To: Design
From: Engineering manager
Subject: Kick-off, hose-fed washing quadcopter

Our dealers' customers clean façades, roofs and solar panels. Lifts are slow and scaffolding is dear, so they want a drone that carries a spray lance while pump and water stay on the ground. We expect to sell 150 a year.

**Work**
- Water at 200 bar, 15 l/min. The hose ends in an M22 x 1.5 coupling with a 14 mm spigot.
- Hose and water hang on the craft with up to 25 kg.
- Two 18-cell packs, 68.4 V, 200 x 85 mm in plan. Most weigh about 10 kg, but each place is rated for 22.5 kg.
- Empty mass 21.9 kg without packs, so 91.9 kg at take-off with everything at its limit.
- Hover at that mass on no more than 13 kW.

**Room**
- It must fly between buildings, so no more than 3.0 m wide over the turning rotors.
- For transport, 1.3 m long, 1.2 m wide and 1.0 m high. A loose lance tip may travel separately.

**Use and care**
- One person wheels it, without packs, from van to start point, and readies the airframe for flight without tools.
- It works in its own spray: IP65.
- A dealer replaces a failed motor or its electronics with hand tools and no soldering.

**Cost**
Works cost under €8,000 without packs, for a dealer price near €16,000. Tooling must pay back at 150 a year.

**Shop and suppliers**
We have lathes, machining centres, a laser, a press brake, welding, powder printers and an electronics bench. Regular suppliers do forgings, castings, pressings, extrusions, mouldings, rubber, composites, tube bending, gears, springs and finishing.

---

**What the brief asks of each rotor**

At 91.9 kg each of four rotors lifts 91.9 x 9.81 / 4 = 225 N. The jet leaves at about 200 m/s with 0.25 kg/s, so it pushes back with 50 N. Of the whole lift, 245 N is for the hose, wherever I hang it.

**1. Rotor size: between the gap and the power limit**

I take 1,240 mm discs on a 2,050 mm diagonal. Neighbouring shafts are 1,450 apart, the discs clear by 210, and the craft is 2.69 m wide.
- Rotors of 1.4 m with the same gap would make it 3.01 m wide, which is too much.
- Rotors of 1.0 m need 1.24 times the power, which breaks the 13 kW limit.

Ideal power per rotor is 225^1.5 / √(2 x 1.225 x 1.21) = 1.96 kW. With a figure of merit of 0.7 that is 2.8 kW at the shaft. At an estimated 2,240 rpm this takes 12 N m.

**2. Direct drive, bought active parts**

An outrunner set of 111 x 22 gives 13 N m rated and 24 peak, so no reducer is needed if hover stays within the rated torque. The 12 N m rests on estimates and leaves only 8 %, so a full-load hover has to show that the windings stay cool enough. At its torque limit it could lift 225 x 24 / 12 = 450 N. Unloaded it could turn at 60 x 68.4 = 4,100 rpm, so its controller must be set to hold it to 2,900 rpm, which stops it at about 380 N, but I size the arms for the 450 N. Two 6002 bearings carry the shaft. Their static rating is about 2.8 kN, and half of that is a usual axial limit, so 450 N is light work. In hover each controller draws 48 A and, rated at 100 A, gives its motor 82 x 12 / 13 = 76 A.

At 2,900 rpm a 165 g blade, with its centre of mass about 250 mm out, pulls with 3.8 kN. Each blade therefore turns on an M8 bolt held in a 7075 hub below and a cap above. Two shear planes of 36.6 mm² see 52 MPa. The blades fold back for transport. A pivot's friction holds 0.7 N m, and the blade's centre of mass is about 210 mm from the pivot, so a sideways jolt of 0.7 / (0.165 x 0.21 x 9.81) = 2.1 g would swing a stowed blade. A red hook-and-loop strap, 15 x 600, therefore goes round each arm and its two blades, between controller and hook. Four come in the box, and they come off before flight.

**3. Arms that fold past each other**

Removable arms would need a heavy-current connector at each corner. Folding arms keep their leads whole. The pins on one side are only 501 mm apart, yet each arm reaches 633 mm from pin to rotor. On upright pins, front and rear arms would collide. I tilt the pins by 20 degrees, so the front arms fold back and up and the rear ones forward and down. Rubber-lined hooks with a 47 mm mouth snap round the 50 mm tubes.

**4. A lock that relieves the pin**

At the pin the arm bends with 450 x 0.633 = 285 N m. Across the hinge's 20 mm tongue alone that would be 14 kN. So stub and socket share one 1:20 cone, and a ring on an M60 x 2 thread wedges over both. It needs five turns by hand, then slides clear. An O-ring drags on the arm tube, so the ring stays where it is left.

The carbon arm tube is 50 x 2. Where it leaves the socket it sees 450 x 537 / 3,480 = 69 MPa. In aluminium the same tube would weigh 495 g against 275.

**5. A bolted frame, chosen for cost**

A moulded carbon shell would be lighter, but needs large moulds and hand lay-up. I use extruded 34 x 66 beams tied by laser-cut decks. One cast root serves all four corners, turned over where needed.

The arm puts 450 x 0.778 x 0.707 = 247 N m about the beam. Lift presses the root's upper edge against the beam and pulls at the lower bolts, 57 mm below that edge, so two M5 bolts share 4.3 kN. Sleeves pass through the beam so that the bolts cannot crush it.

**6. Hose and lance**

Hung from the inlet, 445 mm behind the middle, the hose would pitch the craft with 245 x 0.445 = 109 N m. That is 38 N more or less on every rotor. A wire sling under the middle avoids this, and the hose runs slack from there to the inlet.

The lance lies 392 mm below the blades. Its recoil makes 20 N m, or 7 N per rotor. An 18 x 2 tube in 316 steel sees 20 x (81 + 49) / (81 - 49) = 81 MPa at its bore. The lance is 1,407 mm long, so a union lets its tip come off for the van. A 1.4 mm ceramic orifice passes about 15 l/min.

**7. Power, leads and water**

Two copper bars put the packs in parallel. Each is 14 x 3, and 95 A flows toward each end: 2.2 A/mm². Pairs of 10 mm² leads run inside beam, root, hinge and arm. Three loose turns in the arm tube give the fold its slack, and a conduit guards them in the hinge. Plus lugs are M6 and minus lugs M5, so a minus lug does not go on a plus stud.

Motor and controller are soldered and potted as one drive. A dealer unbolts its lugs, parts its plugs and draws the leads out.

Gaskets, pierced grommets and membrane vents shut the bays. The 110 g flight controller stands on four mounts of 0.15 N/mm, which gives √(600 / 0.11) / 2π = 12 Hz. That is less than half the rotors' 26 Hz when the craft hovers with light packs and no hose.

**8. Castors that meet the floor first**

Inside the skids' front bends the castors would hang 58 mm above the floor, and the skids would touch first. I clamp them outside the bends, 434 mm ahead of the middle and 11 mm up, which is more than the 8 mm of foam under the skids can give. The foam ends 178 mm behind them, so they touch once the tail is raised by about 3.5 degrees.

With the mass taken at the middle, the rear crossbar, 284 mm behind it, needs a lift of 25.1 x 9.81 x 434 / (434 + 284) = 149 N. At 30 degrees the bar is 0.58 m up, and the lance, its tip off, still clears the floor by some 35 mm.

**Making the pieces**

- **Beams, motor mounts, hinge halves:** extruded, then machined. Ribs and lugs come with the section, so little is cut away.
- **Decks, bridge, trays, hubs, busbars:** laser-cut. Only the radar bracket and trays are bent.
- **Roots and leg sockets:** investment-cast in A356, with seats machined afterwards.
- **Covers, hooks, grips, lamp lenses:** moulded, with draft and even walls. Like halves and repeated pieces share tools.
- **Socket block, busbar tub, camera bezel:** PA12 powder printing. They are small, so 150 a year cost less to print than to tool; the covers are large and would be dear to print.
- **Lance fittings, shafts, sleeves, bases:** turned, with milling where needed.
- **Controller housings, lance hangers, castor clamps:** milled from bar.
- **Skids:** 22 x 1.2 tube, bent at 60 mm radius in the T4 state, then aged to T6.
- **Gaskets, liners, seals:** laser-cut foam and rubber.
- **Bought:** motor sets, blades, controllers, carbon tubes, bearings, avionics, sockets, castors and sling.

**Assembly and service**

1. Join beams, cross beams and lower decks. Push in the sleeves and bolt on the roots.
2. Add hooks, radar, trays and the bridge with its sockets and busbars.
3. Fit skids, crossbars, lance and sling.
4. Fit root tubes and hinge stubs, pin on the arms, then add lock rings and motor mounts.
5. Build and pot each drive on the bench. Feed its leads inward as it is lowered, then fit lamp, bell, hub and blades.
6. Bolt the lugs to the busbars from below and close the tub.
7. Mount the avionics decks and close the covers.

**Check against the brief**

| Target | Verdict |
|---|---|
| 3.0 m over rotors | Met: 2.69 m |
| 1.3 x 1.2 x 1.0 m for transport | Met by layout: 1.14 x about 1.0 x 0.80 m, lance tip off |
| Empty mass 21.9 kg | Missed: estimated 25.1 kg, to be weighed |
| 91.9 kg with every load at its limit | Missed: it would be 95.1 kg, so packs and hose together are held to 66.8 kg. I see no cheap way to save 3.2 kg: does the buyer accept this limit? With 10 kg packs and a full hose it flies at 70.1 kg |
| 22.5 kg per pack, 25 kg of hose | To be tested, each by itself |
| Pack 200 x 85 | Met: 207 x 88 clear between the straps |
| Hover on 13 kW | To be tested: 12.9 kW at an assumed 87 % drive efficiency |
| 200 bar, 15 l/min | To be tested |
| M22 hose coupling | Met: M22 x 1.5 thread, 14 mm bore for the spigot |
| IP65 | To be tested |
| Ready without tools | To be tested: arms, locks and blades move by hand, but the lock's cone must still come free after hard flying. The lance union takes a spanner: does the buyer count the lance as airframe? If so, this is missed, and the union needs a nut that closes by hand |
| Wheeled by one person | To be tested: the tail takes 149 N to lift by the rear crossbar, but the wheels are small and lean 18 degrees with the skids |
| Drive changed without soldering | To be tested: lugs and plugs come apart, but the leads must be drawn through root, hinge and arm |
| Works cost €8,000 | Not costed, and neither is the tooling's payback at 150 a year: both have to be worked out from suppliers' prices before release; extrusions, laser-cut sheet, printed single pieces and the shared root serve it |

These weak spots remain:
- The aluminium frame costs mass.
- With four rotors, losing one loses the craft. So a geofence in the flight controller keeps it over ground closed to people, at 3 m/s at most. Beyond the fence the ground stays closed for as far as the craft flies high, and for at least 10 m. From 20 m it falls for √(2 x 20 / 9.81) = 2.0 s and drifts 3 x 2.0 = 6 m; whether the other 14 m are enough for wind and the thrust of the remaining rotors has to be tried.
- The nozzle ends about 380 mm behind the front edge of the discs, so the jet has that much further to go.
- A landing more than 3 degrees nose-down meets the castors first, and they are rated for 25 kg each. Together that is 50 kg, but with full packs the craft weighs 70.1 kg even without its hose, so stronger castors have to be found and drawn in before release.
- The arm leads have no fuses of their own and rely on the packs' management boards. Each plus lead needs one at its busbar, sized to carry peak current yet clear a short before the lead burns. This need is missed: two plus leads share each stud, so a fuse that breaks 80 V DC, and room for four of them in the tub, have to be worked out.
- There is no stop button on the craft: the transmitter disarms it, and pulling the pack plugs isolates it. The plugs lie between the rotors, so a second hand-held stop, with its own receiver, must cut the motors; it needs a guard, as it also drops a flying craft. This need is missed too: what the receiver switches, so that the motors stop even if the flight controller hangs, has to be worked out.

The arm fuses, the second stop, the stronger castors and the blades' straps are not in the model that follows. Next:

1. Draw in the stronger castors, the arm fuses and the second stop, and try the last two with the geofence.
2. Wheel the folded craft on its castors.
3. Weigh it with the new parts, then settle the load limit with the buyer.

Release waits for all three, for the costing, for the windings' test in hover and for the tests in the table.

design.py (build123d, millimetres) builds the pieces and their assembly, and ends with product, the parts list, where each made piece names the folder of its shop programs. Its other words: bodies: what moves as one, the first standing still; joins: how the copies of a body hold; joints: a tree, each at 0 in the pose drawn; stops: copies that meet at the end of a range; cables: drawn only; order: each copy with the way it comes from, and how far; show: about six seconds of the product at work; carries: the load of its use; yearly: how many are made in a year; spec: the ratings, loads, sizes and flows of such a product; drives: what moves each axis; tools: tool points with their payload; balances: it walks, flies, swims or balances. Part 1 of 5:

FILE: design.py
"""Hose-fed washing quadcopter with folding arms. The nose points to -y; the battery bay is empty."""
import functools
import math
from collections import namedtuple

from build123d import *


# ---- layout; a station is a distance from the middle along an arm
WHEELBASE = 2050
ARM_Z = 500
MOTOR_STATION = WHEELBASE / 2
PIN_STATION, PIN_OFFSET = 392, 40
FOLD, FOLD_TILT = 135, 20
CORNERS = [(1, -1), (1, 1), (-1, 1), (-1, -1)]
ARM_NAMES = ["front right", "rear right", "rear left", "front left"]
SPINS = [-1, 1, -1, 1]  # 1: anticlockwise from above
HUB_ANGLES = [53.5, -36, 23, -51]
BLADE_SWEEPS = [(1.5, 0), (1, 0), (4, 0), (0, 0)]
SIDES = (1, -1)

# ---- frame
SHEET, THIN_SHEET, BRIDGE_T, PLATE = 1.52, 1.21, 2.28, 3.04
BEAM_W, BEAM_H, BEAM_END, BEAM_OUT = 34, 66, 288, 175
BEAM_SIDE, BEAM_FLANGE, BEAM_R, RIB_Z, RIB_T, CROSS_RIB_W = 1.4, 4, 1.5, 19, 3, 8
# the roots' bolts pass through sleeves, which keep them from crushing the beam and stand in the root as dowels; each step is a diameter and where it ends
SLEEVE_FLANGE, SLEEVE_SEAT, SLEEVE_NOSE, SLEEVE_BORE = (12, 1.5), (9, BEAM_W - RIB_T + 0.2), (7, BEAM_W + 3), 5.2
BEAM_X, BEAM_IN = BEAM_OUT - BEAM_W / 2, BEAM_OUT - BEAM_W
TOP, BOTTOM = ARM_Z + BEAM_H / 2, ARM_Z - BEAM_H / 2
DECK_Z = TOP + SHEET
CROSS_Y = 255
CROSS_WINDOW = (250, 50, 8)  # in the hidden wall
WINDOW, WINDOW_Z, ARM_WINDOW_Y, SIGNAL_WINDOW_Y, TRIM_T, TRIM_LIP = (52, 28, 8), 1, 187, -204, 1.5, 2.5  # the leads' windows in the beams, lined with rubber
INNER_WINDOW, WINDOW_LEAD_Y = (36, 28, 13), 4  # short and round, since no root backs the inner wall when yaw twists the beam; the power leads draw together to pass
BRIDGE_Y, BRIDGE_W = 25, 80
BRIDGE_SCREWS = [(s * (BEAM_X + u), BRIDGE_Y + v) for s in SIDES for u in (-10, 10) for v in (-30, 30)]
BRIDGE_SLOT = (140, 36)
TRAY_YS, TRAY_W, TRAY_L, TRAY_H, TRAY_WING = (-89, 114), 210, 94, 156, 174
TRAY_INSIDE, TRAY_GUSSET, TRAY_EAR = TRAY_L - 2 * THIN_SHEET, 30, 5  # each gusset runs on beside its wing as a low ear, which rests on the beam
TRAY_SLOT_W, TRAY_SLOT_L, TRAY_SLOT_Z, TRAY_SLOT_PITCH, TRAY_SLOT_R = 19, 122, 77, 50, 7
TRAY_SCREWS = [(s * BEAM_X, v) for s in SIDES for v in (-34, 34)]
TRAY_DRAIN_L, STRAP, STRAP_SAG = 62, (15, 1.2), 70  # two straps hold each pack down; in the empty bay they hang slack
BEND_R = 2
LOWER_DECK_FRONT, LOWER_DECK_START = -335, CROSS_Y - BEAM_W / 2
DECK_ROWS = [s * (BEAM_X + u) for s in SIDES for u in (-7, 7)]  # six screws at each corner of each deck take the arms' moment
LOWER_DECK_SCREWS = [(x, y) for x in DECK_ROWS for y in (245, 258, 271)] + [(x, CROSS_Y) for x in (-110, 0, 110)]
NOSE_DECK_SCREWS = [(x, y) for x in DECK_ROWS for y in (-228, -250, -272)] + [(x, -CROSS_Y) for x in (-110, 0, 110)]
TAIL_DECK_SCREWS = [(x, y) for x in DECK_ROWS for y in (249, 262, 274)] + [(x, CROSS_Y) for x in (-110, 110)] + [(s * (BEAM_X + u), y) for s in SIDES for u, y in ((0, 230), (-10, 214), (10, 214), (-10, 185))]
DOWELS, DOWEL = [(s * BEAM_X, 280) for s in SIDES], (5, 6)  # one at each corner of each deck keeps it from slipping

# ---- covers; a plan is the right half of the outline at the rim, with corner radii
WALL, DRAFT = 2.3, 2
BLEND, SMALL_BLEND = 1.2, 0.8  # the mouldings' inside corners: between walls, and at ribs, bosses and screw wells
SHUT_OFF = 3  # notches and steps in a rim lean so far, since the mould's halves shut along them
WELL_D, GASKET_W, GASKET_T = 10.6, 6, 4
GATE_RELIEF = (30, 1)  # the nose gasket stands back from the scar of its cover's gate
SEAL_WASHER = (9, 4.1, 1)  # under each screw that goes through a cover
RIM_Z, SKIRT_Z, SKIRT_Y = round(DECK_Z + GASKET_T * 2 / 3, 1), 471, 290  # the rim squeezes its foam by a third
NOSE_PLAN = [(178, -174, 9), (178, -320, 25), (134, -398, 25)]
NOSE_SECTION = [(200, 563, 0), (66, 604, 12), (55, 635, 14)]
NOSE_KNEE_Y, NOSE_KNEE, NOSE_SLOPE, NOSE_EDGE = -300, 14, 0.66, 6
NOSE_FIELD, NOSE_FIELD_Y = (64, 62, 0.5), -250  # the sunken field on the ridge
NOSE_CHIN = [(-312, SKIRT_Z), (-410, 497)]
NOSE_POSTS = [((BEAM_X, -190), 30), ((82, -190), 60)]  # place and length of the standoffs
NOSE_DECK = [NOSE_PLAN[0], (178, -282, 6), (146, -337, 12), (66, -375, 12)]
NOSE_SEAL = [NOSE_PLAN[0], (178, -284, 3), (166, -284, 5), *NOSE_DECK[2:]]  # the gasket; in front a rib under the roof bears on it, and meets the sides square
NOSE_BOSSES, SEAL_RIB = [(s * 76, -354) for s in SIDES], 1.4
TAIL_PLAN = [(175, 238, 9), (175, 388, 58)]
TAIL_TOP, TAIL_EDGE = 584, 6
TAIL_CHIN = [(312, SKIRT_Z), (400, 488)]
TAIL_POST, TAIL_POSTS, PANEL_POSTS = 40, [(s * BEAM_X, CROSS_Y) for s in SIDES], [(s * 62, CROSS_Y) for s in SIDES]
PANEL_PLAN, PANEL_RAMP = [(71, 226), (71, 262), (44, 289)], 8
TAIL_NOTCH_W, TAIL_NOTCH_Z = 122, 558
TAIL_EAR_Y, TAIL_BLANK = 178, (134, 26)
TAIL_LAMP_Z, TAIL_LAMP = 560, (64, 12, 4)
BEZEL_W, BEZEL_R, BEZEL_T, BEZEL_Y, BEZEL_Z = 85, 20, 7, -396, (491, 564)
BEZEL_SHELF, BEZEL_SCREWS = (70, 26, 8), [(s * 24, -380) for s in SIDES]
CAMERA_Z, CAMERA_SCREWS, CAMERA_LEAD_Z, CAMERA_PLUG_L, CAMERA_RECESS = 527, [(s * 18, -14) for s in SIDES], -10, 12, 2

# ---- avionics under the covers
CONTROLLER_AT, CONTROLLER, DAMPER, DAMPER_BALL, DAMPER_WALL = (0, -212), (84, 58, 22), 15, 16, 1
DAMPERS = [(u, v) for u in (-32, 32) for v in (-18, 18)]
RADIO_AT, RTK_AT, MODULE, MODULE_SCREWS = (88, -300), (-88, -300), (70, 50, 16), (-25, 25)
REGULATOR_AT, REGULATOR, REGULATOR_POST, BOARD = (0, 320), (96, 80), 8, 1.6
REGULATOR_PLUGS = {"in": (40, 0), "out": (-40, 0), "lamp": (-41, -19)}
REGULATOR_SCREWS = [(u, v) for u in (-43, 43) for v in (-35, 35)]
POWER_D, SIGNAL_D, THIN_D, CONDUIT_D = 6.5, 4, 2.4, 18.5
# each bay breathes through a membrane in its deck; the barometer has one of its own, in the still air under the nose, and a hose to it
NOSE_VENT, TAIL_VENT, STATIC_PORT = (-14, -288), (90, 350), (10, -288)
BAY_VENT_D, BAY_VENT_L, BAY_VENT_HOLE, BAY_VENT_FLATS, BAY_VENT_NUT, BARB = 12, 10, 12.2, 17, 5, (3, 6)
GROMMET_HOLE, GROMMET_SKIN = 20, 15
# where each grommet stands, and the leads that pierce its skin: their offsets, outward and rearward, and their diameters
ARM_LEADS = {"front CAN": (-2, -4.5, SIGNAL_D), "rear CAN": (-2, 0, SIGNAL_D), "antenna": (3.2, 0, THIN_D)}
NOSE_GROMMETS = {"Right grommet": ((116, -204), ARM_LEADS),
                 "Left grommet": ((-116, -204), {**ARM_LEADS, "supply": (-2, 4.5, SIGNAL_D), "left pack": (3, 3.2, THIN_D), "right pack": (3, -3.2, THIN_D)}),
                 "Front grommet": ((0, -353), {"whip": (3.5, 2, THIN_D), "radar": (-3, 2.5, SIGNAL_D), "camera": (0, -3.5, SIGNAL_D)})}
TAIL_GROMMETS = {"Feed grommet": ((140, 322), {"plus": (-2, -2, THIN_D), "minus": (2, 2, THIN_D)}), "Supply grommet": ((-140, 322), {"supply": (0, 0, SIGNAL_D)})}
GROMMETS = NOSE_GROMMETS | TAIL_GROMMETS
# ---- sensors outside
RTK_ANTENNA_AT, ANTENNA_BASE_D, ANTENNA_BASE_H, ANTENNA_D, ANTENNA_H = (21, 18), 30, 26, 26, 32
ANTENNA_Z, ANTENNA_SPIGOT, ANTENNA_SCREW_Z, FLUTES, FLUTE = TOP + THIN_SHEET, 9, 20, 6, (6.35, 1, 8)  # a flute's diameter, its depth and the z where it starts
WHIP_AT, WHIP_L = (100, -322), 176
RADAR, RADAR_Y, RADAR_Z, RADAR_EARS = (60, 74, 20), -345, 374, (37, 44, -30)
RADAR_NECK, RADAR_WINDOW, RADAR_BAR, RADAR_BOLTS = 28, (10, 22, 3), (84, 16), [(s * 8, -324) for s in SIDES]
RADAR_BEND_R, RADAR_FOOT, FOOT_SCREW = 4, -CROSS_Y - RADAR_Y + 8, (0, -CROSS_Y)  # the foot reaches back to the cross beam

# ---- power sockets and busbars
BLOCK_BASE, BLOCK_TOP, BLOCK_WALL = (184, 60, 9), (148, 36, 35), 2.5
BLOCK_SCREWS = [(u, v) for u in (-85, 85) for v in (-24, 24)]
BLOCK_GASKET, BLOCK_STOP, BLOCK_BOSS_D = (2, 168, 52), (6, 1.4), 11  # foam above and below the bridge: its thickness and opening; the stops squeeze it by 30 %
BLOCK_Z, TUB_Z = TOP + BRIDGE_T + BLOCK_STOP[1], TOP - BLOCK_STOP[1]
SOCKET_X, SOCKET, SOCKET_PINS, SOCKET_GAP = 34, (44, 16, 18), 13, 1
# the plug's key is longer than its pins, and lands on the socket's face if the plug is turned round; unlike ears let the socket into the block one way only
SOCKET_KEY, SOCKET_KEY_Y, SOCKET_EARS = (10, 3.5, 16), 4.5, (-27, 31)
CONTACT_D, CONTACT_HEAD, CONTACT_RECESS, SIGNAL_PINS, SIGNAL_PIN_D = 8, (11, 18), 5, (-3.5, 0, 3.5), 2.4  # the contacts lie deeper than a finger reaches
BUSBAR_Z, BUSBAR_IN, BUSBAR_W, BUSBAR_L, BUSBAR_PAD, BUSBAR_TAB_END, BARRIER_TOP = 499.5, 12, 14, 153, 17.5, -6, 513
# each arm's leads are bolted under the bars, inside the tub; the minus lug doesn't go on the plus stud
STUDS, STUD_L, LUG_X, LUG_Y, LUG_PAD = {"Plus": 6, "Minus": 5}, 20, 68, 13, 18
LUG_W, LUG_T, LUG_L, LUG_RISE, LUG_BARREL, LUG_SPACER = 11, 1.1, 17, 3.4, (6.7, 4.5, 8), (11, 6.4, 2)
FUSE_HOLDER, FUSE_SCREWS, TERMINAL = (36, 11, 11), [(s * 12, BUSBAR_IN + BUSBAR_W / 2) for s in SIDES], (0.8, 17, 4.4)  # the regulator's feed and its return
TUB, TUB_WALL, END_SEAL, END_SEAL_SLOT, END_SEAL_SLIT, WIRE_Y, WIRE_Z = (184, 60, 53), 1.6, (38, 45, 5), 4, 0.3, 3, 512

# ---- arm roots and hooks; a root's origin is where its arm's axis meets the beam
ROOT_STATION = BEAM_OUT * math.sqrt(2)
ROOT_FACE, ROOT_HALF, BOSS_END, BOSS_D, BOSS_FLAT = 322, 32, 340, 61, 30
ROOT_FLANGE, ROOT_INNER, ROOT_WALL, ANTENNA_PAD = 6, -20, 2.5, 7
ROOT_GUSSET, GUSSET_BLEND = 8, 1.5  # the gussets take the outer bolts' pull, and stand on the flange's full thickness
ROOT_PORT, ROOT_SEAT, ROOT_SCREW, STUB_SCREW = 278, 306, 335, 353
ROOT_BOLT_YS, ROOT_BOLT_Z = (-11, 106.5), 24
ROOT_POCKET, ROOT_POCKET_FLOOR, FLANGE_POCKET = (ROOT_SEAT, ROOT_FACE - ROOT_WALL, 8, ROOT_HALF - ROOT_WALL), 8, (50, 90, 42, 3)  # stations, and distances across; along the beam, height and depth
ROOT_COVER_FROM, BLANKING_PLUG = 3.6, (14, 3, 8)
TUBE_D, TUBE_WALL, ROOT_TUBE_END, ROOT_TUBE_WALL, TUBE_SEAT, ROOT_TUBE_D = 50, 2, 376, 2.5, 50.06, 49.9  # walls and seat
LEAD_CLAMP_T = 5  # in the root tube's mouth; it holds the conduit in which the leads cross the hinge
HOOK_Y, HOOK_T, HOOK_BASE, HOOK_RIB, HOOK_R = 132, 16, (40, 63, 3.5), 2.2, 31
HOOK_CENTRE, JAW_RIBS = (156.4, 119.1), (100, 155, 275)
LINER_R, LINER_T = 26, 15  # the folded arm lies at a slant in the liner, and squeezes its edges by 1.6
HOOK_ENTRY, HOOK_LIP, HOOK_MOUTH, BEAD_AT, BEAD_D, BEAD_HOLE = 14.5, 14, 47, 9, 10, 4  # the arm comes in at this slant, and snaps past two hollow beads
HOOK_PLAN = [(2, -30, 0), (14, -30, 12), (128, 73, 25), (181, 79, 4), (175, 100, 0), (165, 140, 0), (158.5, 166, 4), (126, 166, 25), (10, 30, 6), (2, 30, 0)]
HOOK_SCREWS = [(s * 22, v) for s in SIDES for v in (-14, 14)]

# ---- folding joint; z runs along the arm from the pin, x points to the pin
STUB_D, STUB_START, NECK_D, NOSE_BORE = 60, BOSS_END - PIN_STATION, 57, 52
CONE_D, CONE_FROM, CONE_TAPER = 57.4, 29.5, 1 / 20  # one cone runs over stub and socket; the lock ring wedges on it without play
STUB_BLANK, SOCKET_BLANK, BLANK_BORE, SOCKET_BORE, LUG_TOP = 61, 59, 48, 40, 50  # the extruded blanks
EYE_R, EAR_START, EAR_W, SLOT_W, SLOT_END, SLOT_R, TONGUE_W = 9, -24, 39.8, 22.2, -13, 5, 20
EAR_POCKETS, EAR_POCKET_FROM, EAR_POCKET_W, EAR_POCKET_DEPTH = [(162, 14.5), (203, 15), (237, 23)], 9.5, 4, 2  # they fan out from the pin: angle and reach
THREAD_D, THREAD_PITCH, THREAD_FROM, THREAD_TO = 60, 2, 13, 28
SCARF_Z, SCARF, STUB_END = 48.5, 30, 66
SOCKET_END, GLUE_BORE, TUBE_START = 96, 50.1, 51
RIVET_D, RIVET_HOLE, RIVET_HEAD, RIVET_GRIP_R, SOCKET_RIVET = 3.2, 3.3, 6.7, 22.88, (27, 91)  # two countersunk rivets, at this radius and z, clock and pin the bonded tube
TAKE_UP = 2.4  # the ring can go this much further, for the cone's tolerance and wear
PIN_D, PIN_L, BUSH_D, BUSH_FLANGE = 8, 40, 10, 1  # ISO 7379 shoulder screw in flanged bushes
LOCK_START, LOCK_END, LOCK_D, LOCK_WAIST, LOCK_TRAVEL = 18, 84, 65, 61.5, 52
PEG_D, PEG_L, PEG_Z = 5, 2, 69  # a peg in each grip half drives the ring
DRAG_GROOVE, CORD = (52.7, 1.9, 100), 1.5  # an O-ring 50 x 1.5 in the grip's neck drags on the arm tube, so the sleeve stays wherever it is left
GRIP_D, GRIP_NECK_D, GRIP_END, GRIP_GAP, GRIP_LUG = 71, 60, 104, 0.2, 3.5
GRIP_SCREWS, GRIP_TILTS = [(40, 38), (40, 66), (34.5, 92)], [42, 22, 22, 42]

# ---- propulsion unit; x runs along the arm from the motor's axis, z up from the tube's
MOUNT_D, MOUNT_FLAT, MOUNT_DECK, MOUNT_W = 54, 26.8, 28, 46
MOUNT_FROM, MOUNT_RING, MOUNT_LUG, MOUNT_TO, TUBE_END = -185, -150, -14, 46, 26
MOUNT_SLIT, MOUNT_LUG_W, MOUNT_FOOT, MOUNT_SEAMS, SEAM_W = 2, 16, (38, 3, -41), (-96, MOUNT_LUG - 1, TUBE_END + 1), 2
CLAMP_XS, CLAMP_Z, LAMP_SCREW_X, SADDLE_Z, SEAM_Z = (-4, 16, 37), -32.5, 39, 4, 8
MOUNT_BORE, MOUNT_RIVET_XS = 50.15, (0, 13)
MOUNT_CROWN = [(12, 22), (5, 25.4)]  # a relief, so that the tube lies on two lands
MOUNT_WINDOWS, MOUNT_WINDOW_W, MOUNT_WINDOW_Z = [(-134, -118), (-106, -81), (-52, -26)], 40, 14  # in the deck, under controller and motor
MOTOR_SCREWS = [(u, v) for u in (-18, 18) for v in (-18, 18)]
LEAD_HOLE_X, LEAD_HOLE_D = -150, 24
SEAT_W, SEAT_PLAY, SEAT_LEAD_IN, SEAT_RUN_OUT = 45, 0.3, 0.7, 5  # the flanks are milled where the housing straddles them
ESC_FROM, ESC_TO, ESC_W, ESC_WALL, ESC_SKIRT, ESC_ROOF, ESC_TOP, ESC_CORNER = MOUNT_FROM, -62, 50, 2, 19, 49, 58, 5
ESC_FIN_TO, ESC_HUMP_TO, ESC_SCREW_XS, ESC_SCREW_Z, ESC_EAR, ESC_SEAM = -121, -78, (-166, -112), 23.5, 12, 25
FIN, FIN_GAP, FIN_ROWS, FIN_COLUMNS, ESC_CHAMFER = 2.2, 3.4, 4, 11, 4  # the gaps take a 1/8 inch cutter
ESC_PAD, PILLAR_SCREWS = (24, 55), [(-71, s * 17) for s in SIDES]
# between two pillars lies a bay, in which the motor's three leads are soldered to the controller and then potted
BAY_FROM, BAY_W, PHASE_NOTCH_H, PHASE_GROMMET_T, POTTING_Z = -76, 26, 10, 15, MOUNT_DECK + 1
PHASE_YS, PHASE_Z, PHASE_CUP = (-8, 0, 8), MOUNT_DECK + PHASE_NOTCH_H / 2, (5.6, 4.4, 7)
# the motor's heights count from the mount's deck
BELL_D, FLUX_BORE, FLUX_Z, BELL_RIM, BELL_TOP, BELL_PAD = 120, 117, (12, 44), 52, 61, 56
VENTS, VENT_R, VENT_W, VENT_ARC = 18, 54.5, 3.4, 11
STATOR_D, STATOR_BORE, STATOR_Z, SLOTS, POLES, MAGNET_BORE = 111, 76, (18, 40), 36, 42, 112
BASE_D, BASE_T, BASE_FLOOR, BASE_TUBE_D, BASE_WALL, BASE_SPOKE = 108, 2, 4, 37, 2, 3
BASE_INLETS, BASE_NOTCHES, STATOR_TERMINAL_X = [s * 45 * k for s in SIDES for k in (1, 2, 3)], (16, BAY_W + 2), 50
BEARING, BEARING_ZS = (15, 32, 9), (13, 35)  # 6002-2RS
FLANGE_D, FLANGE_Z, FLANGE_HOLES, HUB_PCD = 40, 50.5, (8, 29), 31
HUB_T, HUB_CAP_T, HUB_W, HUB_WAIST, HUB_DISC, PIVOT_X, PIVOT_D = 7.94, 4.76, 26, 19, 42, 40, 12
BLADE_ROOT_T, BLADE_ROOT_W, WASHER_T = 10, 30, 0.5
BLADE_BUSH_D = 14
# the bolt goes solid on the sleeve, and a disc spring sets the blade's friction: 440 to 640 N over the stack's tolerance of 0.26, or 0.7 to 1 N m
DISC_SPRING, SPRING_FREE, SPRING_FITTED, SPRING_SEAT_T = (25, 12.2, 0.7), 1.6, 1, 0.5
HUB_TOP = BELL_TOP + HUB_T
SPRING_SEAT_Z = BLADE_ROOT_T + 2 * WASHER_T
CAP_Z, SHAFT_TOP = HUB_TOP + SPRING_SEAT_Z + SPRING_SEAT_T + SPRING_FITTED, HUB_TOP + 10.8
# blade: distance from the pivot, leading edge, its height, chord, thickness, twist, bluntness
BLADE_ROWS = [(7, 13, 0, 26, 9.6, 0, 1), (22, 14, 0, 28, 9.6, 0, 1), (45, 20, 4, 42, 10, 13, 0.45), (70, 27, 8, 65, 10.5, 18, 0.05), (105, 32, 11, 81, 10, 18, 0), (160, 34, 12, 81, 9, 16, 0),
              (260, 35, 13, 71, 7, 13, 0), (380, 33, 13, 57, 5, 11, 0), (480, 30, 13, 46, 3.6, 9, 0), (535, 25, 13, 38, 3, 8, 0), (565, 16, 12, 27, 2.2, 7, 0), (580, 2, 10, 11, 1.4, 7, 0)]
BLADE_STEPS = 3  # sections from one row to the next
LENS_D, LENS_BORE, LENS_H, LAMP_FLANGE, LAMP_NOSE, LAMP_BOARD_D, LAMP_BOARD_SCREWS = 57, 52.5, 27, 2, 9, 44, (-16, 16)
LAMP_HOLLOW, LAMP_FLOOR, LAMP_WAY, LAMP_WIRE_X, LAMP_WIRE_D, LAMP_POTTING = 43, 3, 8, 1.8, 1.4, 3
LAMP_SOCKET, LAMP_SOCKET_Z, LAMP_PLUG, LAMP_PLUG_Z, LAMP_LATCH = (9, 8, 14), 5, (7, 6, 17), 0, (3, 2, -4)  # the lamp is plugged in at the tube's mouth
# the leads that pierce the bush in the port: along and across the arm, and their diameters
PORT_LEADS = {"power": (1, 4.25, POWER_D), "CAN": (-7, 0, SIGNAL_D), "lamp": (8, LAMP_WIRE_X, LAMP_WIRE_D)}

# ---- landing gear
SKID_D, SKID_WALL, SKID_X, SKID_Z, SKID_HALF, SKID_R, LEAN, RAKE = 22, 1.2, 304, 19, 323, 60, 18, 29
FOAM_D, FOAM_BORE, FOAM_L, FOAM_Y = 38, 21.5, 176, 168
LEG_SOCKET_D, LEG_SOCKET_L, LEG_FLOOR, LEG_SCREW_Z, LEG_PLATE, LEG_FLAT = 29, 48, 11, 36, (34, 70, 4), 14
LEG_BORE, LEG_PLATE_Y, LEG_PLATE_SCREWS = 22.15, 5, [(-10, -22), (10, -22), (-10, 32)]
BAR_D, BAR_WALL, BAR_Z = 18, 1.5, 260
LEG_CLAMP_D, LEG_CLAMP_L, LEG_CLAMP_BOLT, LEG_CLAMP_EAR, LEG_CLAMP_SLIT, BAR_TONGUE = 27, 14, 23, 4, 2.4, 4
BAR_END_D, BAR_END_FROM, BAR_END_FLOOR, BAR_END_TO, BAR_SCREW, BAR_SEAT = 23, 12, 15, 36, 27, 1.2
CASTOR_ANGLE, CASTOR_SPREAD, CASTOR_CLAMP, CASTOR_BOLT, CASTOR_GAP, CASTOR_GROOVE = -25, 18.5, (46, 10, 16), 17, 1.5, 22.6  # outside the front bends; the wheels clear the floor by more than the foam gives
WHEEL_D, WHEEL_W, WHEEL_AT, CASTOR_T, CASTOR_EAR = 42, 16, (-5, 47), 2, (12.5, 9)

# ---- lance; its turned fittings have z toward the nozzle
LANCE_D, LANCE_WALL, LANCE_Z = 18, 2, 210
INLET_Y, UNION_Y, HOLDER_Y, NOZZLE_Y, BRAZE = 342, -671, -807, -890, 10
UNION_JOINT, UNION_L, INLET_L, NOZZLE_L, ORIFICE = 12, 36, 103, 72, 1.4
UNION_FLATS, NOZZLE_FLATS = 22, 19
HANGER_L, HANGER_EAR, HANGER_SCREW, HANGER_GAP, HANGER_NECK, CAP_T = 40, 8, 16, 0.75, 20, 4.5
SLING_BOSS, SLING_EYE, SLING_WIRE, SLING_DROP, SLING_RING = (14, 19), (11, 1.5), 2.5, 80, 28  # the hose hangs free below the middle of the frame, from both hangers' lower caps

PITCH = {3: 0.5, 4: 0.7, 5: 0.8, 6: 1, 8: 1.25, 10: 1}  # M10 is the fine thread
FINE_PITCH = 1.5  # of the lance's fittings and the bays' vents
CLEAR = {3: 3.4, 4: 4.5, 5: 5.5, 6: 6.6}
M6_WASHER = 1.6
WASHERS = {5: (10, 5.3, 1), 6: (12, 6.4, M6_WASHER)}
UP, DOWN = (Align.CENTER, Align.CENTER, Align.MIN), (Align.CENTER, Align.CENTER, Align.MAX)
X, Y, Z = Vector(1, 0, 0), Vector(0, 1, 0), Vector(0, 0, 1)
Bore = namedtuple("Bore", "at along d depth kind", defaults=["drill"])  # kind: drill, blind, tap, blind tap, ream, spot face, countersink


def sin(angle):
    return math.sin(math.radians(angle))


def cos(angle):
    return math.cos(math.radians(angle))


def tan(angle):
    return math.tan(math.radians(angle))


def facing(point, way, across=None):
    """A place whose z points that way."""
    return Plane(origin=point, z_dir=way, x_dir=across).location


def both_sides(half):
    """A whole outline from its right half."""
    return [*half, *[(-p[0], *p[1:]) for p in reversed(half)]]


def outline(corners, plane=Plane.XY):
    """A face from corners (u, v) or (u, v, radius)."""
    if sum(a[0] * b[1] - a[1] * b[0] for a, b in zip(corners, [*corners[1:], corners[0]])) < 0:
        corners = corners[::-1]
    with BuildSketch(plane) as face:
        Polygon(*[c[:2] for c in corners], align=None)
        for u, v, radius in [c for c in corners if len(c) > 2 and c[2]]:
            fillet(face.vertices().sort_by_distance((u, v, 0))[0], radius)
    return face.sketch.face()


def inset(corners, by):
    """The corners of an outline moved inward, with their radii."""
    turn = math.copysign(1, sum(a[0] * b[1] - a[1] * b[0] for a, b in zip(corners, [*corners[1:], corners[0]])))
    moved = []
    for a, b, c in zip([corners[-1], *corners], corners, [*corners[1:], corners[0]]):
        one, two = (Vector(b[:2]) - Vector(a[:2])).normalized(), (Vector(c[:2]) - Vector(b[:2])).normalized()
        point = Vector(b[:2]) + Z.cross(one + two) * (turn * by / (1 + one.dot(two)))
        radius = b[2] - by * math.copysign(1, turn * one.cross(two).Z) if len(b) > 2 and b[2] else 0
        moved.append((point.X, point.Y, max(radius, 0)))
    return moved


def turned(profile, mode=Mode.ADD):
    """Revolves (diameter, z) corners about z."""
    revolve(outline([(p[0] / 2, *p[1:]) for p in profile], Plane.XZ), Axis.Z, mode=mode)


def grooved(groove):
    """Cuts an O-ring's groove: its floor's diameter, its width and the z where it starts."""
    d, width, z = groove
    turned([(d, z), (d + 6, z), (d + 6, z + width), (d, z + width)], Mode.SUBTRACT)


def drilled(bores):
    """Cuts the holes; under a blind thread the core hole goes on for two pitches, and a blind hole ends in the drill's point."""
    cores = [b._replace(d=b.d - PITCH[b.d], depth=b.depth + 2 * PITCH[b.d]) for b in bores if b.kind == "blind tap"]
    cores += [Bore(b.at + b.along * b.depth, b.along, b.d, b.d / 2 / tan(59), "countersink") for b in bores if b.kind == "blind"]
    add([Solid.make_cone(b.d / 2, 0, b.depth, start) if b.kind == "countersink" else Solid.make_cylinder(b.d / 2, b.depth, start)
         for b in [*bores, *cores] for start in [Plane(origin=b.at, z_dir=b.along)]], mode=Mode.SUBTRACT)


def cored_hole(at, along, d, depth):
    """A moulded hole of that mean diameter, with the draft of its core pin."""
    draft = depth / 2 * tan(0.6)
    return Solid.make_cone(d / 2 + draft, d / 2 - draft, depth, Plane(origin=at, z_dir=along))


def circles(spots, d):
    with Locations(*spots):
        Circle(d / 2, mode=Mode.SUBTRACT)


def ring(outer, bore, length):
    with BuildPart() as part:
        turned([(bore, 0), (outer, 0), (outer, length), (bore, length)])
    return part.part


# ================================================================ frame
def beam_section():
    """The walls are thicker in the corners, for the hooks' threads and the roots' bolts."""
    side, rib = BEAM_W / 2 - BEAM_SIDE, BEAM_W / 2 - RIB_T
    corner = [(side, RIB_Z - 1.5), (rib, RIB_Z), (rib, BEAM_H / 2 - BEAM_FLANGE, 0.4)]
    with BuildSketch() as section:
        RectangleRounded(BEAM_W, BEAM_H, BEAM_R)
        add(outline(both_sides([*[(p[0], -p[1], *p[2:]) for p in corner[::-1]], *corner])), mode=Mode.SUBTRACT)
    return section.sketch


def cross_beam_section():
    """A rib along the top and the bottom wall gives the decks' screws their thread."""
    with BuildSketch() as section:
        RectangleRounded(BEAM_W, BEAM_H, BEAM_R)
        RectangleRounded(BEAM_W - 2 * BEAM_SIDE, BEAM_H - 2 * BEAM_SIDE, 0.5, mode=Mode.SUBTRACT)
        with Locations(*[(0, s * (BEAM_H - BEAM_FLANGE) / 2) for s in SIDES]):
            RectangleRounded(CROSS_RIB_W, BEAM_FLANGE, 0.8)
    return section.sketch


def flange_taps(spots, face):
    """M4 holes in a beam's top (1) or bottom (-1) wall."""
    return [Bore(Vector(x, y, face * BEAM_H / 2), Z * -face, 4, BEAM_FLANGE + 0.5, "tap") for x, y in spots]


def side_beam_bores(side):
    upper = [*BRIDGE_SCREWS, *NOSE_DECK_SCREWS, *TAIL_DECK_SCREWS, *TAIL_POSTS, NOSE_POSTS[0][0], *[(x, y + v) for y in TRAY_YS for x, v in TRAY_SCREWS]]
    lower = [(x, s * y) for s in SIDES for x, y in [*LOWER_DECK_SCREWS, *[(BEAM_X + u, LEG_TOP.Y + v) for u, v in LEG_PLATE_SCREWS]]]
    bores = [b for spots, face in ((upper, 1), (lower, -1)) for b in flange_taps([(side * (x - BEAM_X), y) for x, y in spots if x > BEAM_IN], face)]
    bores += [Bore(Vector(0, s * DOWELS[0][1], face * BEAM_H / 2), Z * -face, DOWEL[0], BEAM_FLANGE + 0.5, "ream") for s in SIDES for face in SIDES]
    return bores + [Bore(Vector(side * BEAM_W / 2, s * HOOK_Y + v, u), X * -side, 3, RIB_T + 0.5, "tap") for s in SIDES for u, v in HOOK_SCREWS]


def sleeve_seats(side):
    """A sleeve goes in through the inner wall, and its shoulder bears on the outer one."""
    return [Bore(Vector(face * BEAM_W / 2, s * (BEAM_OUT + y), u * ROOT_BOLT_Z), X * -face, *size)
            for face, size in ((side, (SLEEVE_NOSE[0], RIB_T, "ream")), (-side, (*SLEEVE_SEAT, "spot face"))) for s in SIDES for y in ROOT_BOLT_YS for u in SIDES]


def beam_windows(side):
    """The wall, the place along it, and the size."""
    return [(side, s * ARM_WINDOW_Y, WINDOW) for s in SIDES] + [(-side, y, INNER_WINDOW) for y in (BRIDGE_Y, SIGNAL_WINDOW_Y)]


def side_beam(side):
    with BuildPart() as beam:
        extrude(Plane.XZ * beam_section(), BEAM_END, both=True)
        for face, y, size in beam_windows(side):
            with BuildSketch(Plane.YZ.offset(face * BEAM_W / 2)):
                with Locations((y, WINDOW_Z)):
                    RectangleRounded(*size)
            extrude(amount=2 * RIB_T, both=True, mode=Mode.SUBTRACT)
        drilled(sleeve_seats(side) + side_beam_bores(side))
    return beam.part


def make_right_beam():
    return side_beam(1)


def make_left_beam():
    return side_beam(-1)


SLEEVE_OUTSIDE = [(SLEEVE_NOSE[0] - 0.88, SLEEVE_NOSE[1]), (SLEEVE_NOSE[0] - 0.08, SLEEVE_NOSE[1] - 0.4), (SLEEVE_NOSE[0] - 0.08, SLEEVE_SEAT[1]), (SLEEVE_SEAT[0] - 0.1, SLEEVE_SEAT[1]),
                  (SLEEVE_SEAT[0] - 0.1, 0), (SLEEVE_FLANGE[0], 0), (SLEEVE_FLANGE[0], -SLEEVE_FLANGE[1])]


def make_beam_sleeve():
    with BuildPart() as sleeve:
        turned([*SLEEVE_OUTSIDE, (SLEEVE_BORE, -SLEEVE_FLANGE[1]), (SLEEVE_BORE, SLEEVE_NOSE[1])])
    return sleeve.part


def cross_beam_bores():
    lower = {x for x, _ in LOWER_DECK_SCREWS if abs(x) < BEAM_IN}
    return flange_taps([(x, 0) for x in sorted(lower | {x for x, _ in PANEL_POSTS})], 1) + flange_taps([(x, 0) for x in sorted(lower)], -1)


def make_cross_beam():
    with BuildPart() as beam:
        extrude(Plane.YZ * cross_beam_section(), BEAM_IN, both=True)
        with BuildSketch(Plane.XZ.offset(-BEAM_W / 2)):
            RectangleRounded(*CROSS_WINDOW)
        extrude(amount=2 * BEAM_SIDE, both=True, mode=Mode.SUBTRACT)
        drilled(cross_beam_bores())
    return beam.part


def make_bridge():
    with BuildPart() as bridge:
        with BuildSketch():
            RectangleRounded(2 * BEAM_OUT, BRIDGE_W, 2)
            SlotOverall(*BRIDGE_SLOT, mode=Mode.SUBTRACT)
            circles([(x, y - BRIDGE_Y) for x, y in BRIDGE_SCREWS], CLEAR[4])
            circles(BLOCK_SCREWS, CLEAR[3])
        extrude(amount=BRIDGE_T)
    return bridge.part


def dowel_holes(end):
    circles([(x, end * y) for x, y in DOWELS], DOWEL[0] + 0.1)


def make_rear_lower_deck():
    """Ties the beams' undersides; the upper and lower decks carry the arms' moment across the frame."""
    with BuildPart() as deck:
        with BuildSketch():
            add(outline(both_sides([(BEAM_OUT - 1, LOWER_DECK_START, 3), (BEAM_OUT - 1, BEAM_END, 3)])))
            circles(LOWER_DECK_SCREWS, CLEAR[4])
            dowel_holes(1)
        extrude(amount=SHEET)
    return deck.part


def make_front_lower_deck():
    half = [(BEAM_OUT - 1, -LOWER_DECK_START, 3), (BEAM_OUT - 1, -BEAM_END, 3), (WHIP_AT[0] + 14, LOWER_DECK_FRONT, 8)]
    with BuildPart() as deck:
        with BuildSketch():
            add(outline(both_sides(half)))
            circles([(x, -y) for x, y in LOWER_DECK_SCREWS], CLEAR[4])
            dowel_holes(-1)
            circles(RADAR_BOLTS, CLEAR[3])
            circles([WHIP_AT], CLEAR[6])
            with Locations(*[(s * 54, -303) for s in SIDES]):
                RectangleRounded(64, 40, 8, mode=Mode.SUBTRACT)  # drains
        extrude(amount=SHEET)
    return deck.part


def make_nose_deck():
    posts = [(s * x, y) for (x, y), _ in NOSE_POSTS for s in SIDES]
    with BuildPart() as deck:
        with BuildSketch():
            add(outline(both_sides(NOSE_DECK)))
            with Locations((0, NOSE_DECK[-1][1])):
                RectangleRounded(BEZEL_SHELF[0], 24, 4)  # a tongue outside the gasket carries the camera
            circles([*NOSE_DECK_SCREWS, *posts, *[(CONTROLLER_AT[0] + u, CONTROLLER_AT[1] + v) for u, v in DAMPERS]], CLEAR[4])
            circles([*NOSE_BOSSES, *BEZEL_SCREWS, *[(x + u, y) for x, y in (RADIO_AT, RTK_AT) for u in MODULE_SCREWS]], CLEAR[3])
            circles([spot for spot, _ in NOSE_GROMMETS.values()], GROMMET_HOLE)
            circles([NOSE_VENT, STATIC_PORT], BAY_VENT_HOLE)
            dowel_holes(-1)
        extrude(amount=SHEET)
    return deck.part


def make_tail_deck():
    """It lies inside its cover's skirt, and two ears reach forward along the beams."""
    corner = inset(both_sides(TAIL_PLAN), WALL + 0.5)[1]
    half = [(BEAM_IN, TAIL_PLAN[0][1], 3), (BEAM_IN, TAIL_EAR_Y, 2), (BEAM_OUT, TAIL_EAR_Y, 2), (BEAM_OUT, SKIRT_Y - 6), (corner[0], SKIRT_Y - 1), corner]
    with BuildPart() as deck:
        with BuildSketch():
            add(outline(both_sides(half)))
            circles([*TAIL_DECK_SCREWS, *TAIL_POSTS, *PANEL_POSTS], CLEAR[4])
            circles([(REGULATOR_AT[0] + u, REGULATOR_AT[1] + v) for u, v in REGULATOR_SCREWS], CLEAR[3])
            circles([spot for spot, _ in TAIL_GROMMETS.values()], GROMMET_HOLE)
            circles([TAIL_VENT], BAY_VENT_HOLE)
            dowel_holes(1)
        extrude(amount=SHEET)
    return deck.part


def make_battery_tray():
    w, t = TRAY_W / 2, THIN_SHEET
    hat = [(w, 0, BEND_R + t), (w, TRAY_H, BEND_R), (TRAY_WING, TRAY_H), (TRAY_WING, TRAY_H + t), (w - t, TRAY_H + t, BEND_R + t), (w - t, t, BEND_R)]
    with BuildPart() as tray:
        for s in SIDES:
            extrude(outline([(0, 0), *[(s * p[0], *p[1:]) for p in hat], (0, t)], Plane.XZ), TRAY_INSIDE / 2, both=True)
        with BuildSketch(Plane.YZ):
            with Locations((0, TRAY_SLOT_Z)), GridLocations(TRAY_SLOT_PITCH, 0, 2, 1):
                RectangleRounded(TRAY_SLOT_W, TRAY_SLOT_L, TRAY_SLOT_R)
        extrude(amount=w + 1, both=True, mode=Mode.SUBTRACT)
        with BuildSketch():
            with GridLocations(TRAY_SLOT_PITCH, 0, 4, 1):
                RectangleRounded(TRAY_SLOT_W, TRAY_DRAIN_L, TRAY_SLOT_R)  # drains
        extrude(amount=t, mode=Mode.SUBTRACT)
        drilled([Bore(Vector(x, y, TRAY_H), Z, CLEAR[4], t) for x, y in TRAY_SCREWS])
    return tray.part


def make_tray_wall():
    w, top = TRAY_W / 2, TRAY_H + THIN_SHEET
    ear = [(BEAM_IN - 1, TRAY_H, 5), (BEAM_X, TRAY_H, 0.5), (BEAM_X, top, 0.5), (BEAM_IN, top + TRAY_EAR, 10), (w, top, 10)]
    with BuildPart() as wall:
        with BuildSketch():
            add(outline(both_sides([(w, 0, BEND_R + THIN_SHEET), (w, TRAY_H - TRAY_GUSSET, 5), *ear])))
            with Locations((0, TRAY_SLOT_Z)), GridLocations(TRAY_SLOT_PITCH, 0, 4, 1):
                RectangleRounded(TRAY_SLOT_W, TRAY_SLOT_L, TRAY_SLOT_R, mode=Mode.SUBTRACT)
        extrude(amount=THIN_SHEET)
    return wall.part


# ================================================================ covers
def plan_body(plan, wall, top):
    """A cover's drafted sides."""
    return Solid.make_loft([outline(inset(both_sides(plan), wall + (z - RIM_Z) * tan(DRAFT)), Plane.XY.offset(z)).outer_wire() for z in (SKIRT_Z - 10 - wall, top)], True)


def rim_rounded(body, radius):
    """Rounds the edges between a body's roof and its sides."""
    roof = [e for f in body.faces() if f.normal_at().Z > 0.1 for e in f.edges()]
    return body.fillet(radius, [e for f in body.faces() if abs(f.normal_at().Z) < 0.1 for e in f.edges() if any(e.is_same(r) for r in roof)])


def blended(room, feature, radius):
    """The room in a cover less a rib, boss or recess, whose root is rounded."""
    rest = (room - feature).solid()
    return rest.fillet(radius, [e for e in new_edges(room, feature, combined=rest) if e.center().Z > RIM_Z + 1])


@functools.cache
def nose_body(wall):
    """The nose, or the room in it: a ridge between two shoulders that runs level, then down to the front."""
    section = inset(both_sides([(NOSE_SECTION[0][0], 300, 0), *NOSE_SECTION]), wall * 1.1)
    level, knee = NOSE_KNEE_Y + NOSE_KNEE, NOSE_KNEE * NOSE_SLOPE

    def slice_at(y, drop):
        return outline(section, Plane(origin=(0, y, -drop), x_dir=X, z_dir=-Y))

    roof = Solid.extrude(slice_at(level, 0), Y * 130).fuse(
        Solid.make_loft([slice_at(level - 2 * NOSE_KNEE * u, knee * u * u).outer_wire() for u in [k / 8 for k in range(9)]]),
        Solid.extrude(slice_at(NOSE_KNEE_Y - NOSE_KNEE, knee), (Y + Z * NOSE_SLOPE) * -110))
    return rim_rounded((roof & plan_body(NOSE_PLAN, wall, NOSE_SECTION[-1][1] + 5)).solid(), NOSE_EDGE - wall)


def below_rim(chin):
    """All that lies under a cover's rim: the frame's notch, and the slanted edge of the skirt."""
    way, lean = math.copysign(1, chin[0][0]), (RIM_Z - SKIRT_Z) * tan(SHUT_OFF)
    edge = [(way * 100, RIM_Z), (way * SKIRT_Y, RIM_Z), (way * (SKIRT_Y + lean), SKIRT_Z), *chin, (way * 460, chin[-1][1]), (way * 460, 420), (way * 100, 420)]
    return Solid.extrude(outline(edge, Plane.YZ.offset(-230)), X * 460)


def wells(posts, wall):
    """Cups round the cover screws (wall 0: their hollows, with the screw holes)."""
    with BuildPart() as cups:
        for (x, y), length, height in posts:
            with Locations((x, y, DECK_Z + length + WALL - (WALL if wall else 0))):
                Cone(WELL_D / 2 + wall, WELL_D / 2 + wall + height * tan(DRAFT), height, align=UP)
                if not wall:
                    fillet(cups.edges(Select.LAST).filter_by(GeomType.CIRCLE).sort_by(Axis.Z)[0], SMALL_BLEND)
                    Cylinder(CLEAR[4] / 2, WALL, align=DOWN)
    return cups.part


def bezel_outline(play, low):
    top = BEZEL_Z[1] + play
    return both_sides([(BEZEL_W / 2 + play + (top - low) * tan(SHUT_OFF), low), (BEZEL_W / 2 + play, top, BEZEL_R + play)])


def seal_rib():
    """A drafted wall over the middle of the nose gasket; its ends run out through the cover's sides."""
    _, (x, y, _), *front = NOSE_SEAL
    plan, top = both_sides([(x + 20, -100, 0), (x + 20, y, 0), *front]), NOSE_SECTION[-1][1]
    outer, inner = [Solid.make_loft([outline(inset(plan, GASKET_W / 2 + s * (SEAL_RIB / 2 + (z - RIM_Z) * tan(0.6))), Plane.XY.offset(z)).outer_wire() for z in (RIM_Z, top)], True) for s in (-1, 1)]
    return outer - inner


def nose_cover_tools():
    """The nose cover's outside, the room in it, its screw wells and field, and the camera's notch."""
    posts = [((s * x, y), length, 20) for (x, y), length in NOSE_POSTS for s in SIDES]
    with BuildPart() as bosses:
        add(wells(posts, 2))
        with Locations(*[(x, y, DECK_Z) for x, y in NOSE_BOSSES]):
            Cone(2.8, 3.3, 34, align=UP)
        add([cored_hole((x, y, DECK_Z), Z, 2.4, 19) for x, y in NOSE_BOSSES], mode=Mode.SUBTRACT)
    with BuildPart() as hollows:
        add(wells(posts, 0))
        with BuildSketch(Plane.XY.offset(NOSE_SECTION[-1][1] - NOSE_FIELD[2])):
            with Locations((0, NOSE_FIELD_Y)):
                RectangleRounded(*NOSE_FIELD[:2], 4)
        extrude(amount=2 * NOSE_FIELD[2], taper=-30)
    notch = Solid.extrude(outline(bezel_outline(0.3, SKIRT_Z - 5), Plane.XZ.offset(410)), Y * 22)
    return nose_body(0), blended(nose_body(WALL), bosses.part + seal_rib(), SMALL_BLEND), hollows.part, notch


def make_nose_cover():
    outside, room, hollows, notch = nose_cover_tools()
    with BuildPart() as cover:
        add(outside)
        for tool in (room, hollows, notch, below_rim(NOSE_CHIN)):
            add(tool, mode=Mode.SUBTRACT)
    return cover.part

@functools.cache
def tail_body(wall):
    floor = DECK_Z + TAIL_POST + WALL - wall
    recess = Solid.make_loft([outline(inset(both_sides(PANEL_PLAN), -out - wall * 0.45), Plane.XY.offset(z)).outer_wire() for out, z in ((0, floor), (PANEL_RAMP * 1.5, floor + 10.5))], True)
    recess = recess.fillet(BLEND + wall, recess.faces().sort_by(Axis.Z)[0].edges())
    body = rim_rounded(plan_body(TAIL_PLAN, wall, TAIL_TOP - wall), TAIL_EDGE - wall)
    return blended(body, recess, BLEND) if wall else (body - recess).solid()


def tail_cover_tools():
    posts = [(spot, TAIL_POST, 20) for spot in TAIL_POSTS]
    with BuildPart() as hollows:
        add(wells(posts, 0))
        with BuildSketch(Plane.XY.offset(DECK_Z + TAIL_POST)):
            with Locations(*PANEL_POSTS):
                Circle(CLEAR[4] / 2)
        extrude(amount=WALL + 1)
    w, low = TAIL_NOTCH_W / 2, RIM_Z - 5
    notch = Solid.extrude(outline(both_sides([(w + (TAIL_NOTCH_Z - low) * tan(SHUT_OFF), low), (w, TAIL_NOTCH_Z, 2)]), Plane.XZ.offset(-230)), Y * 14)
    return tail_body(0), blended(tail_body(WALL), wells(posts, 2), SMALL_BLEND), hollows.part, notch


TAIL_WALL = facing((0, TAIL_PLAN[1][1] - (TAIL_LAMP_Z - RIM_Z) * tan(DRAFT), TAIL_LAMP_Z), (0, cos(DRAFT), sin(DRAFT)), X)
TAIL_COVER_BORES = [Bore(TAIL_WALL.position, -TAIL_WALL.z_axis.direction, 9.5, WALL + 1)]  # it passes the status lamp's JST PH plug


def make_tail_cover():
    outside, room, hollows, notch = tail_cover_tools()
    with BuildPart() as cover:
        add(outside)
        for tool in (room, hollows, notch, below_rim(TAIL_CHIN)):
            add(tool, mode=Mode.SUBTRACT)
        drilled(TAIL_COVER_BORES)
    return cover.part


def make_tail_panel():
    (x, _), *rest = PANEL_PLAN
    with BuildPart() as panel:
        with BuildSketch():
            add(outline(inset(both_sides([(x, TAIL_PLAN[0][1] + 2, 2), *[(*p, 2) for p in rest]]), 0.5)))
            circles(PANEL_POSTS, CLEAR[4])
        extrude(amount=SHEET)
    return panel.part


def make_tail_blank():
    """It closes the notch in the tail cover's front wall, and stands on the gasket."""
    with BuildPart() as blank:
        with BuildSketch():
            RectangleRounded(*TAIL_BLANK, 0.5, align=(Align.CENTER, Align.MIN))
        extrude(amount=THIN_SHEET)
    return blank.part


def gasket(plan, edge):
    """A closed strip on the deck."""
    with BuildPart() as seal:
        with BuildSketch():
            add(outline(inset(both_sides(plan), edge)))
            add(outline(inset(both_sides(plan), GASKET_W)), mode=Mode.SUBTRACT)
        extrude(amount=GASKET_T)
    return seal.part


def make_nose_gasket():
    with BuildPart() as seal:
        add(gasket(NOSE_SEAL, 0))
        with Locations((0, NOSE_PLAN[0][1])):
            Box(GATE_RELIEF[0], 2 * GATE_RELIEF[1], GASKET_T, align=UP, mode=Mode.SUBTRACT)
    return seal.part


def make_tail_gasket():
    """The cover's rim squeezes it from above, and the skirt from the side."""
    return gasket(TAIL_PLAN, 1)


def make_camera_bezel():
    front = Plane.XZ.offset(BEZEL_T - BEZEL_Y)
    with BuildPart() as bezel:
        extrude(outline(bezel_outline(0, BEZEL_Z[0]), front), -BEZEL_T)
        fillet(bezel.faces().sort_by(Axis.Y)[0].edges().filter_by(lambda e: e.center().Z > BEZEL_Z[0] + 1), 2)
        with BuildSketch(front):
            with Locations((0, CAMERA_Z)):
                RectangleRounded(68, 60, 12)
        extrude(amount=-CAMERA_RECESS, mode=Mode.SUBTRACT)
        with Locations((0, BEZEL_Y, TOP)):
            Box(*BEZEL_SHELF, align=(Align.CENTER, Align.MIN, Align.MAX))
        drilled([Bore(Vector(x, y, TOP), -Z, 2.4, BEZEL_SHELF[2]) for x, y in BEZEL_SCREWS])
        drilled([Bore(Vector(u, BEZEL_Y, CAMERA_Z + v), -Y, CLEAR[3], BEZEL_T) for u, v in CAMERA_SCREWS] + [Bore(Vector(0, BEZEL_Y, CAMERA_Z + CAMERA_LEAD_Z), -Y, 7, BEZEL_T)])
    return bezel.part


RADAR_DROP = BOTTOM - SHEET - RADAR_Z - RADAR_EARS[1]


def make_radar_bracket():
    """Its origin is the outer corner of its bend; the foot lies under the lower deck."""
    angle = [(RADAR_FOOT, 0), (0, 0, RADAR_BEND_R + PLATE), (0, -RADAR_DROP), (PLATE, -RADAR_DROP), (PLATE, -PLATE, RADAR_BEND_R), (RADAR_FOOT, -PLATE)]
    with BuildPart() as bracket:
        extrude(outline(angle, Plane.YZ), RADAR_NECK / 2, both=True)
        with BuildSketch(Plane.XZ):
            with Locations((0, -RADAR_DROP)):
                RectangleRounded(*RADAR_BAR, 5)
        extrude(amount=-PLATE)
        with BuildSketch(Plane.XZ):
            with Locations((0, -RADAR_DROP / 2 - 3)):
                RectangleRounded(*RADAR_WINDOW)
            with Locations(*[(s * RADAR_EARS[0], -RADAR_DROP) for s in SIDES]):
                Circle(CLEAR[3] / 2)
        extrude(amount=-PLATE, mode=Mode.SUBTRACT)
        drilled([Bore(Vector(x, y - RADAR_Y, 0), -Z, CLEAR[d], PLATE) for d, spots in ((3, RADAR_BOLTS), (4, [FOOT_SCREW])) for x, y in spots])
    return bracket.part


ANTENNA_BASE_OUTSIDE = [(8.6, -8), (10, -7.3), (10, -2), (8.6, -2), (8.6, 0), (ANTENNA_BASE_D - 1, 0), (ANTENNA_BASE_D, 0.5), (ANTENNA_BASE_D, ANTENNA_BASE_H - 4), (ANTENNA_D + 1, ANTENNA_BASE_H)]
ANTENNA_BASE_INSIDE = [(ANTENNA_D - 3, ANTENNA_BASE_H), (ANTENNA_D - 3, 3), (6, 3), (6, -8)]  # the way passes the MMCX plug of the antenna's lead
ANTENNA_BASE_BORES = [Bore(Vector(0, ANTENNA_BASE_D / 2, ANTENNA_SCREW_Z), -Y, 3, 4, "tap")]
FLUTE_R = (ANTENNA_BASE_D + FLUTE[0]) / 2 - FLUTE[1]


def make_antenna_base():
    with BuildPart() as base:
        turned(ANTENNA_BASE_OUTSIDE + ANTENNA_BASE_INSIDE)
        with Locations((0, 0, FLUTE[2])), PolarLocations(FLUTE_R, FLUTES):
            Cylinder(FLUTE[0] / 2, ANTENNA_BASE_H, align=UP, mode=Mode.SUBTRACT)
        drilled(ANTENNA_BASE_BORES)
    return base.part


# ================================================================ power
SOCKET_EAR_Z = BLOCK_TOP[2] - SOCKET[2] + 3


def make_socket_block():
    with BuildPart() as block:
        with BuildSketch():
            RectangleRounded(*BLOCK_BASE[:2], 4)
        extrude(amount=BLOCK_BASE[2])
        with BuildSketch():
            RectangleRounded(*BLOCK_TOP[:2], 3)
        extrude(amount=BLOCK_TOP[2])
        chamfer(block.faces().sort_by(Axis.Z)[-1].edges(), 1)
        Box(BLOCK_TOP[0] + 8, BLOCK_BASE[1] - 2 * BLOCK_WALL, BLOCK_BASE[2] - BLOCK_WALL, align=UP, mode=Mode.SUBTRACT)
        Box(BLOCK_TOP[0] - 2 * BLOCK_WALL, BLOCK_TOP[1] - 2 * BLOCK_WALL, BLOCK_TOP[2] - BLOCK_WALL, align=UP, mode=Mode.SUBTRACT)
        with Locations(*[(s * SOCKET_X + x, 0, SOCKET_EAR_Z) for s in SIDES for x in SOCKET_EARS]):
            Cylinder(3.5, BLOCK_TOP[2] - SOCKET_EAR_Z - 1, align=UP)
            Cylinder(1.2, 11, align=UP, mode=Mode.SUBTRACT)
        with BuildSketch(Plane.XY.offset(BLOCK_TOP[2])):
            with Locations(*[(s * SOCKET_X, 0) for s in SIDES]):
                SlotOverall(SOCKET[0] + 2 * SOCKET_GAP, SOCKET[1] + 2 * SOCKET_GAP)
        extrude(amount=-BLOCK_WALL, mode=Mode.SUBTRACT)
        with Locations(*BLOCK_SCREWS):
            Cylinder(BLOCK_STOP[0] / 2, BLOCK_STOP[1], align=DOWN)
        drilled([Bore(Vector(u, v, BLOCK_BASE[2]), -Z, CLEAR[3], BLOCK_BASE[2] + BLOCK_STOP[1]) for u, v in BLOCK_SCREWS])
    return block.part


def make_block_gasket():
    thick, *opening = BLOCK_GASKET
    with BuildPart() as seal:
        with BuildSketch():
            RectangleRounded(*BLOCK_BASE[:2], 4)
            Rectangle(*opening, mode=Mode.SUBTRACT)
            with Locations(*BLOCK_SCREWS):
                Circle(BLOCK_BOSS_D / 2)
            circles(BLOCK_SCREWS, BLOCK_STOP[0] + 0.2)
        extrude(amount=thick)
    return seal.part


BUSBAR_TABS = (-SOCKET_X - SOCKET_PINS, SOCKET_X - SOCKET_PINS)
END_SEAL_X = TUB[0] / 2 - TUB_WALL - END_SEAL_SLOT / 2


def barrier_line():
    """It winds round the tabs of both bars, half way between plus and minus."""
    y, last = (BUSBAR_IN - BUSBAR_TAB_END) / 2, (SOCKET_X + SOCKET_PINS + BUSBAR_W / 2 + BUSBAR_L / 2 - BUSBAR_PAD) / 2
    half = [(0, -y), (SOCKET_X, -y), (SOCKET_X, y), (last, y), (last, 0), (END_SEAL_X - END_SEAL_SLOT / 2 - TUB_WALL / 2, 0)]
    return [*[(-u, -v) for u, v in half[::-1]], *half]


def make_busbar_tub():
    (length, width, deep), (seal_w, seal_h, _), line = TUB, END_SEAL, barrier_line()
    with BuildPart() as tub:
        with BuildSketch():
            RectangleRounded(length, width, 4)
        extrude(amount=-deep)
        with BuildSketch():
            RectangleRounded(length - 2 * TUB_WALL, width - 2 * TUB_WALL, 4 - TUB_WALL)
        extrude(amount=TUB_WALL - deep, mode=Mode.SUBTRACT)
        with Locations(*BLOCK_SCREWS):
            Cylinder(BLOCK_BOSS_D / 2, 12, align=DOWN)
            Cylinder(BLOCK_STOP[0] / 2, BLOCK_STOP[1], align=UP)
            Cylinder(1.2, 20, mode=Mode.SUBTRACT)
        with Locations(*[(s * END_SEAL_X, 0) for s in SIDES]):  # each end seal slides down between two lips
            Box(END_SEAL_SLOT + 2 * TUB_WALL, seal_w + 2 * TUB_WALL, deep, align=DOWN)
            Box(END_SEAL_SLOT, seal_w, seal_h, align=DOWN, mode=Mode.SUBTRACT)
            Box(END_SEAL_SLOT + 2 * TUB_WALL, seal_w - 2 * TUB_WALL, seal_h - TUB_WALL, align=DOWN, mode=Mode.SUBTRACT)
        with BuildSketch(Plane.XY.offset(-deep)):
            for (u, v), (x, y) in zip(line, line[1:]):
                with Locations(((u + x) / 2, (v + y) / 2)):
                    Rectangle(abs(x - u) + TUB_WALL, abs(y - v) + TUB_WALL)
        extrude(amount=BARRIER_TOP - TUB_Z + deep)
    return tub.part


LUG_BACKS, LUG_STACK = (-LUG_T, -LUG_T - LUG_SPACER[2]), 2 * LUG_T + LUG_SPACER[2]  # two lugs lie back to back on each stud, with a spacer between them
LUG_ZS = [BUSBAR_Z + back + s * LUG_RISE for back, s in zip(LUG_BACKS, SIDES)]
END_SEAL_BORES = [Bore(Vector(s * WIRE_Y, WIRE_Z - TUB_Z, END_SEAL[2]), -Z, THIN_D, END_SEAL[2]) for s in SIDES]


def make_end_seal():
    """It grips four arm leads and two thin ones; the arm leads go in by slits, which the tub squeezes shut. y counts up from the tub's rim."""
    width, high, thick = END_SEAL
    with BuildPart() as seal:
        with BuildSketch():
            Rectangle(width + 2 * END_SEAL_SLIT + 0.6, high + 0.3, align=(Align.CENTER, Align.MAX))
            circles([(s * LUG_Y, z - TUB_Z) for s in SIDES for z in LUG_ZS], POWER_D - 0.3)
            with Locations(*[(s * LUG_Y, LUG_ZS[0] - TUB_Z) for s in SIDES]):
                Rectangle(END_SEAL_SLIT, high, align=(Align.CENTER, Align.MAX), mode=Mode.SUBTRACT)
        extrude(amount=thick)
        drilled(END_SEAL_BORES)
    return seal.part
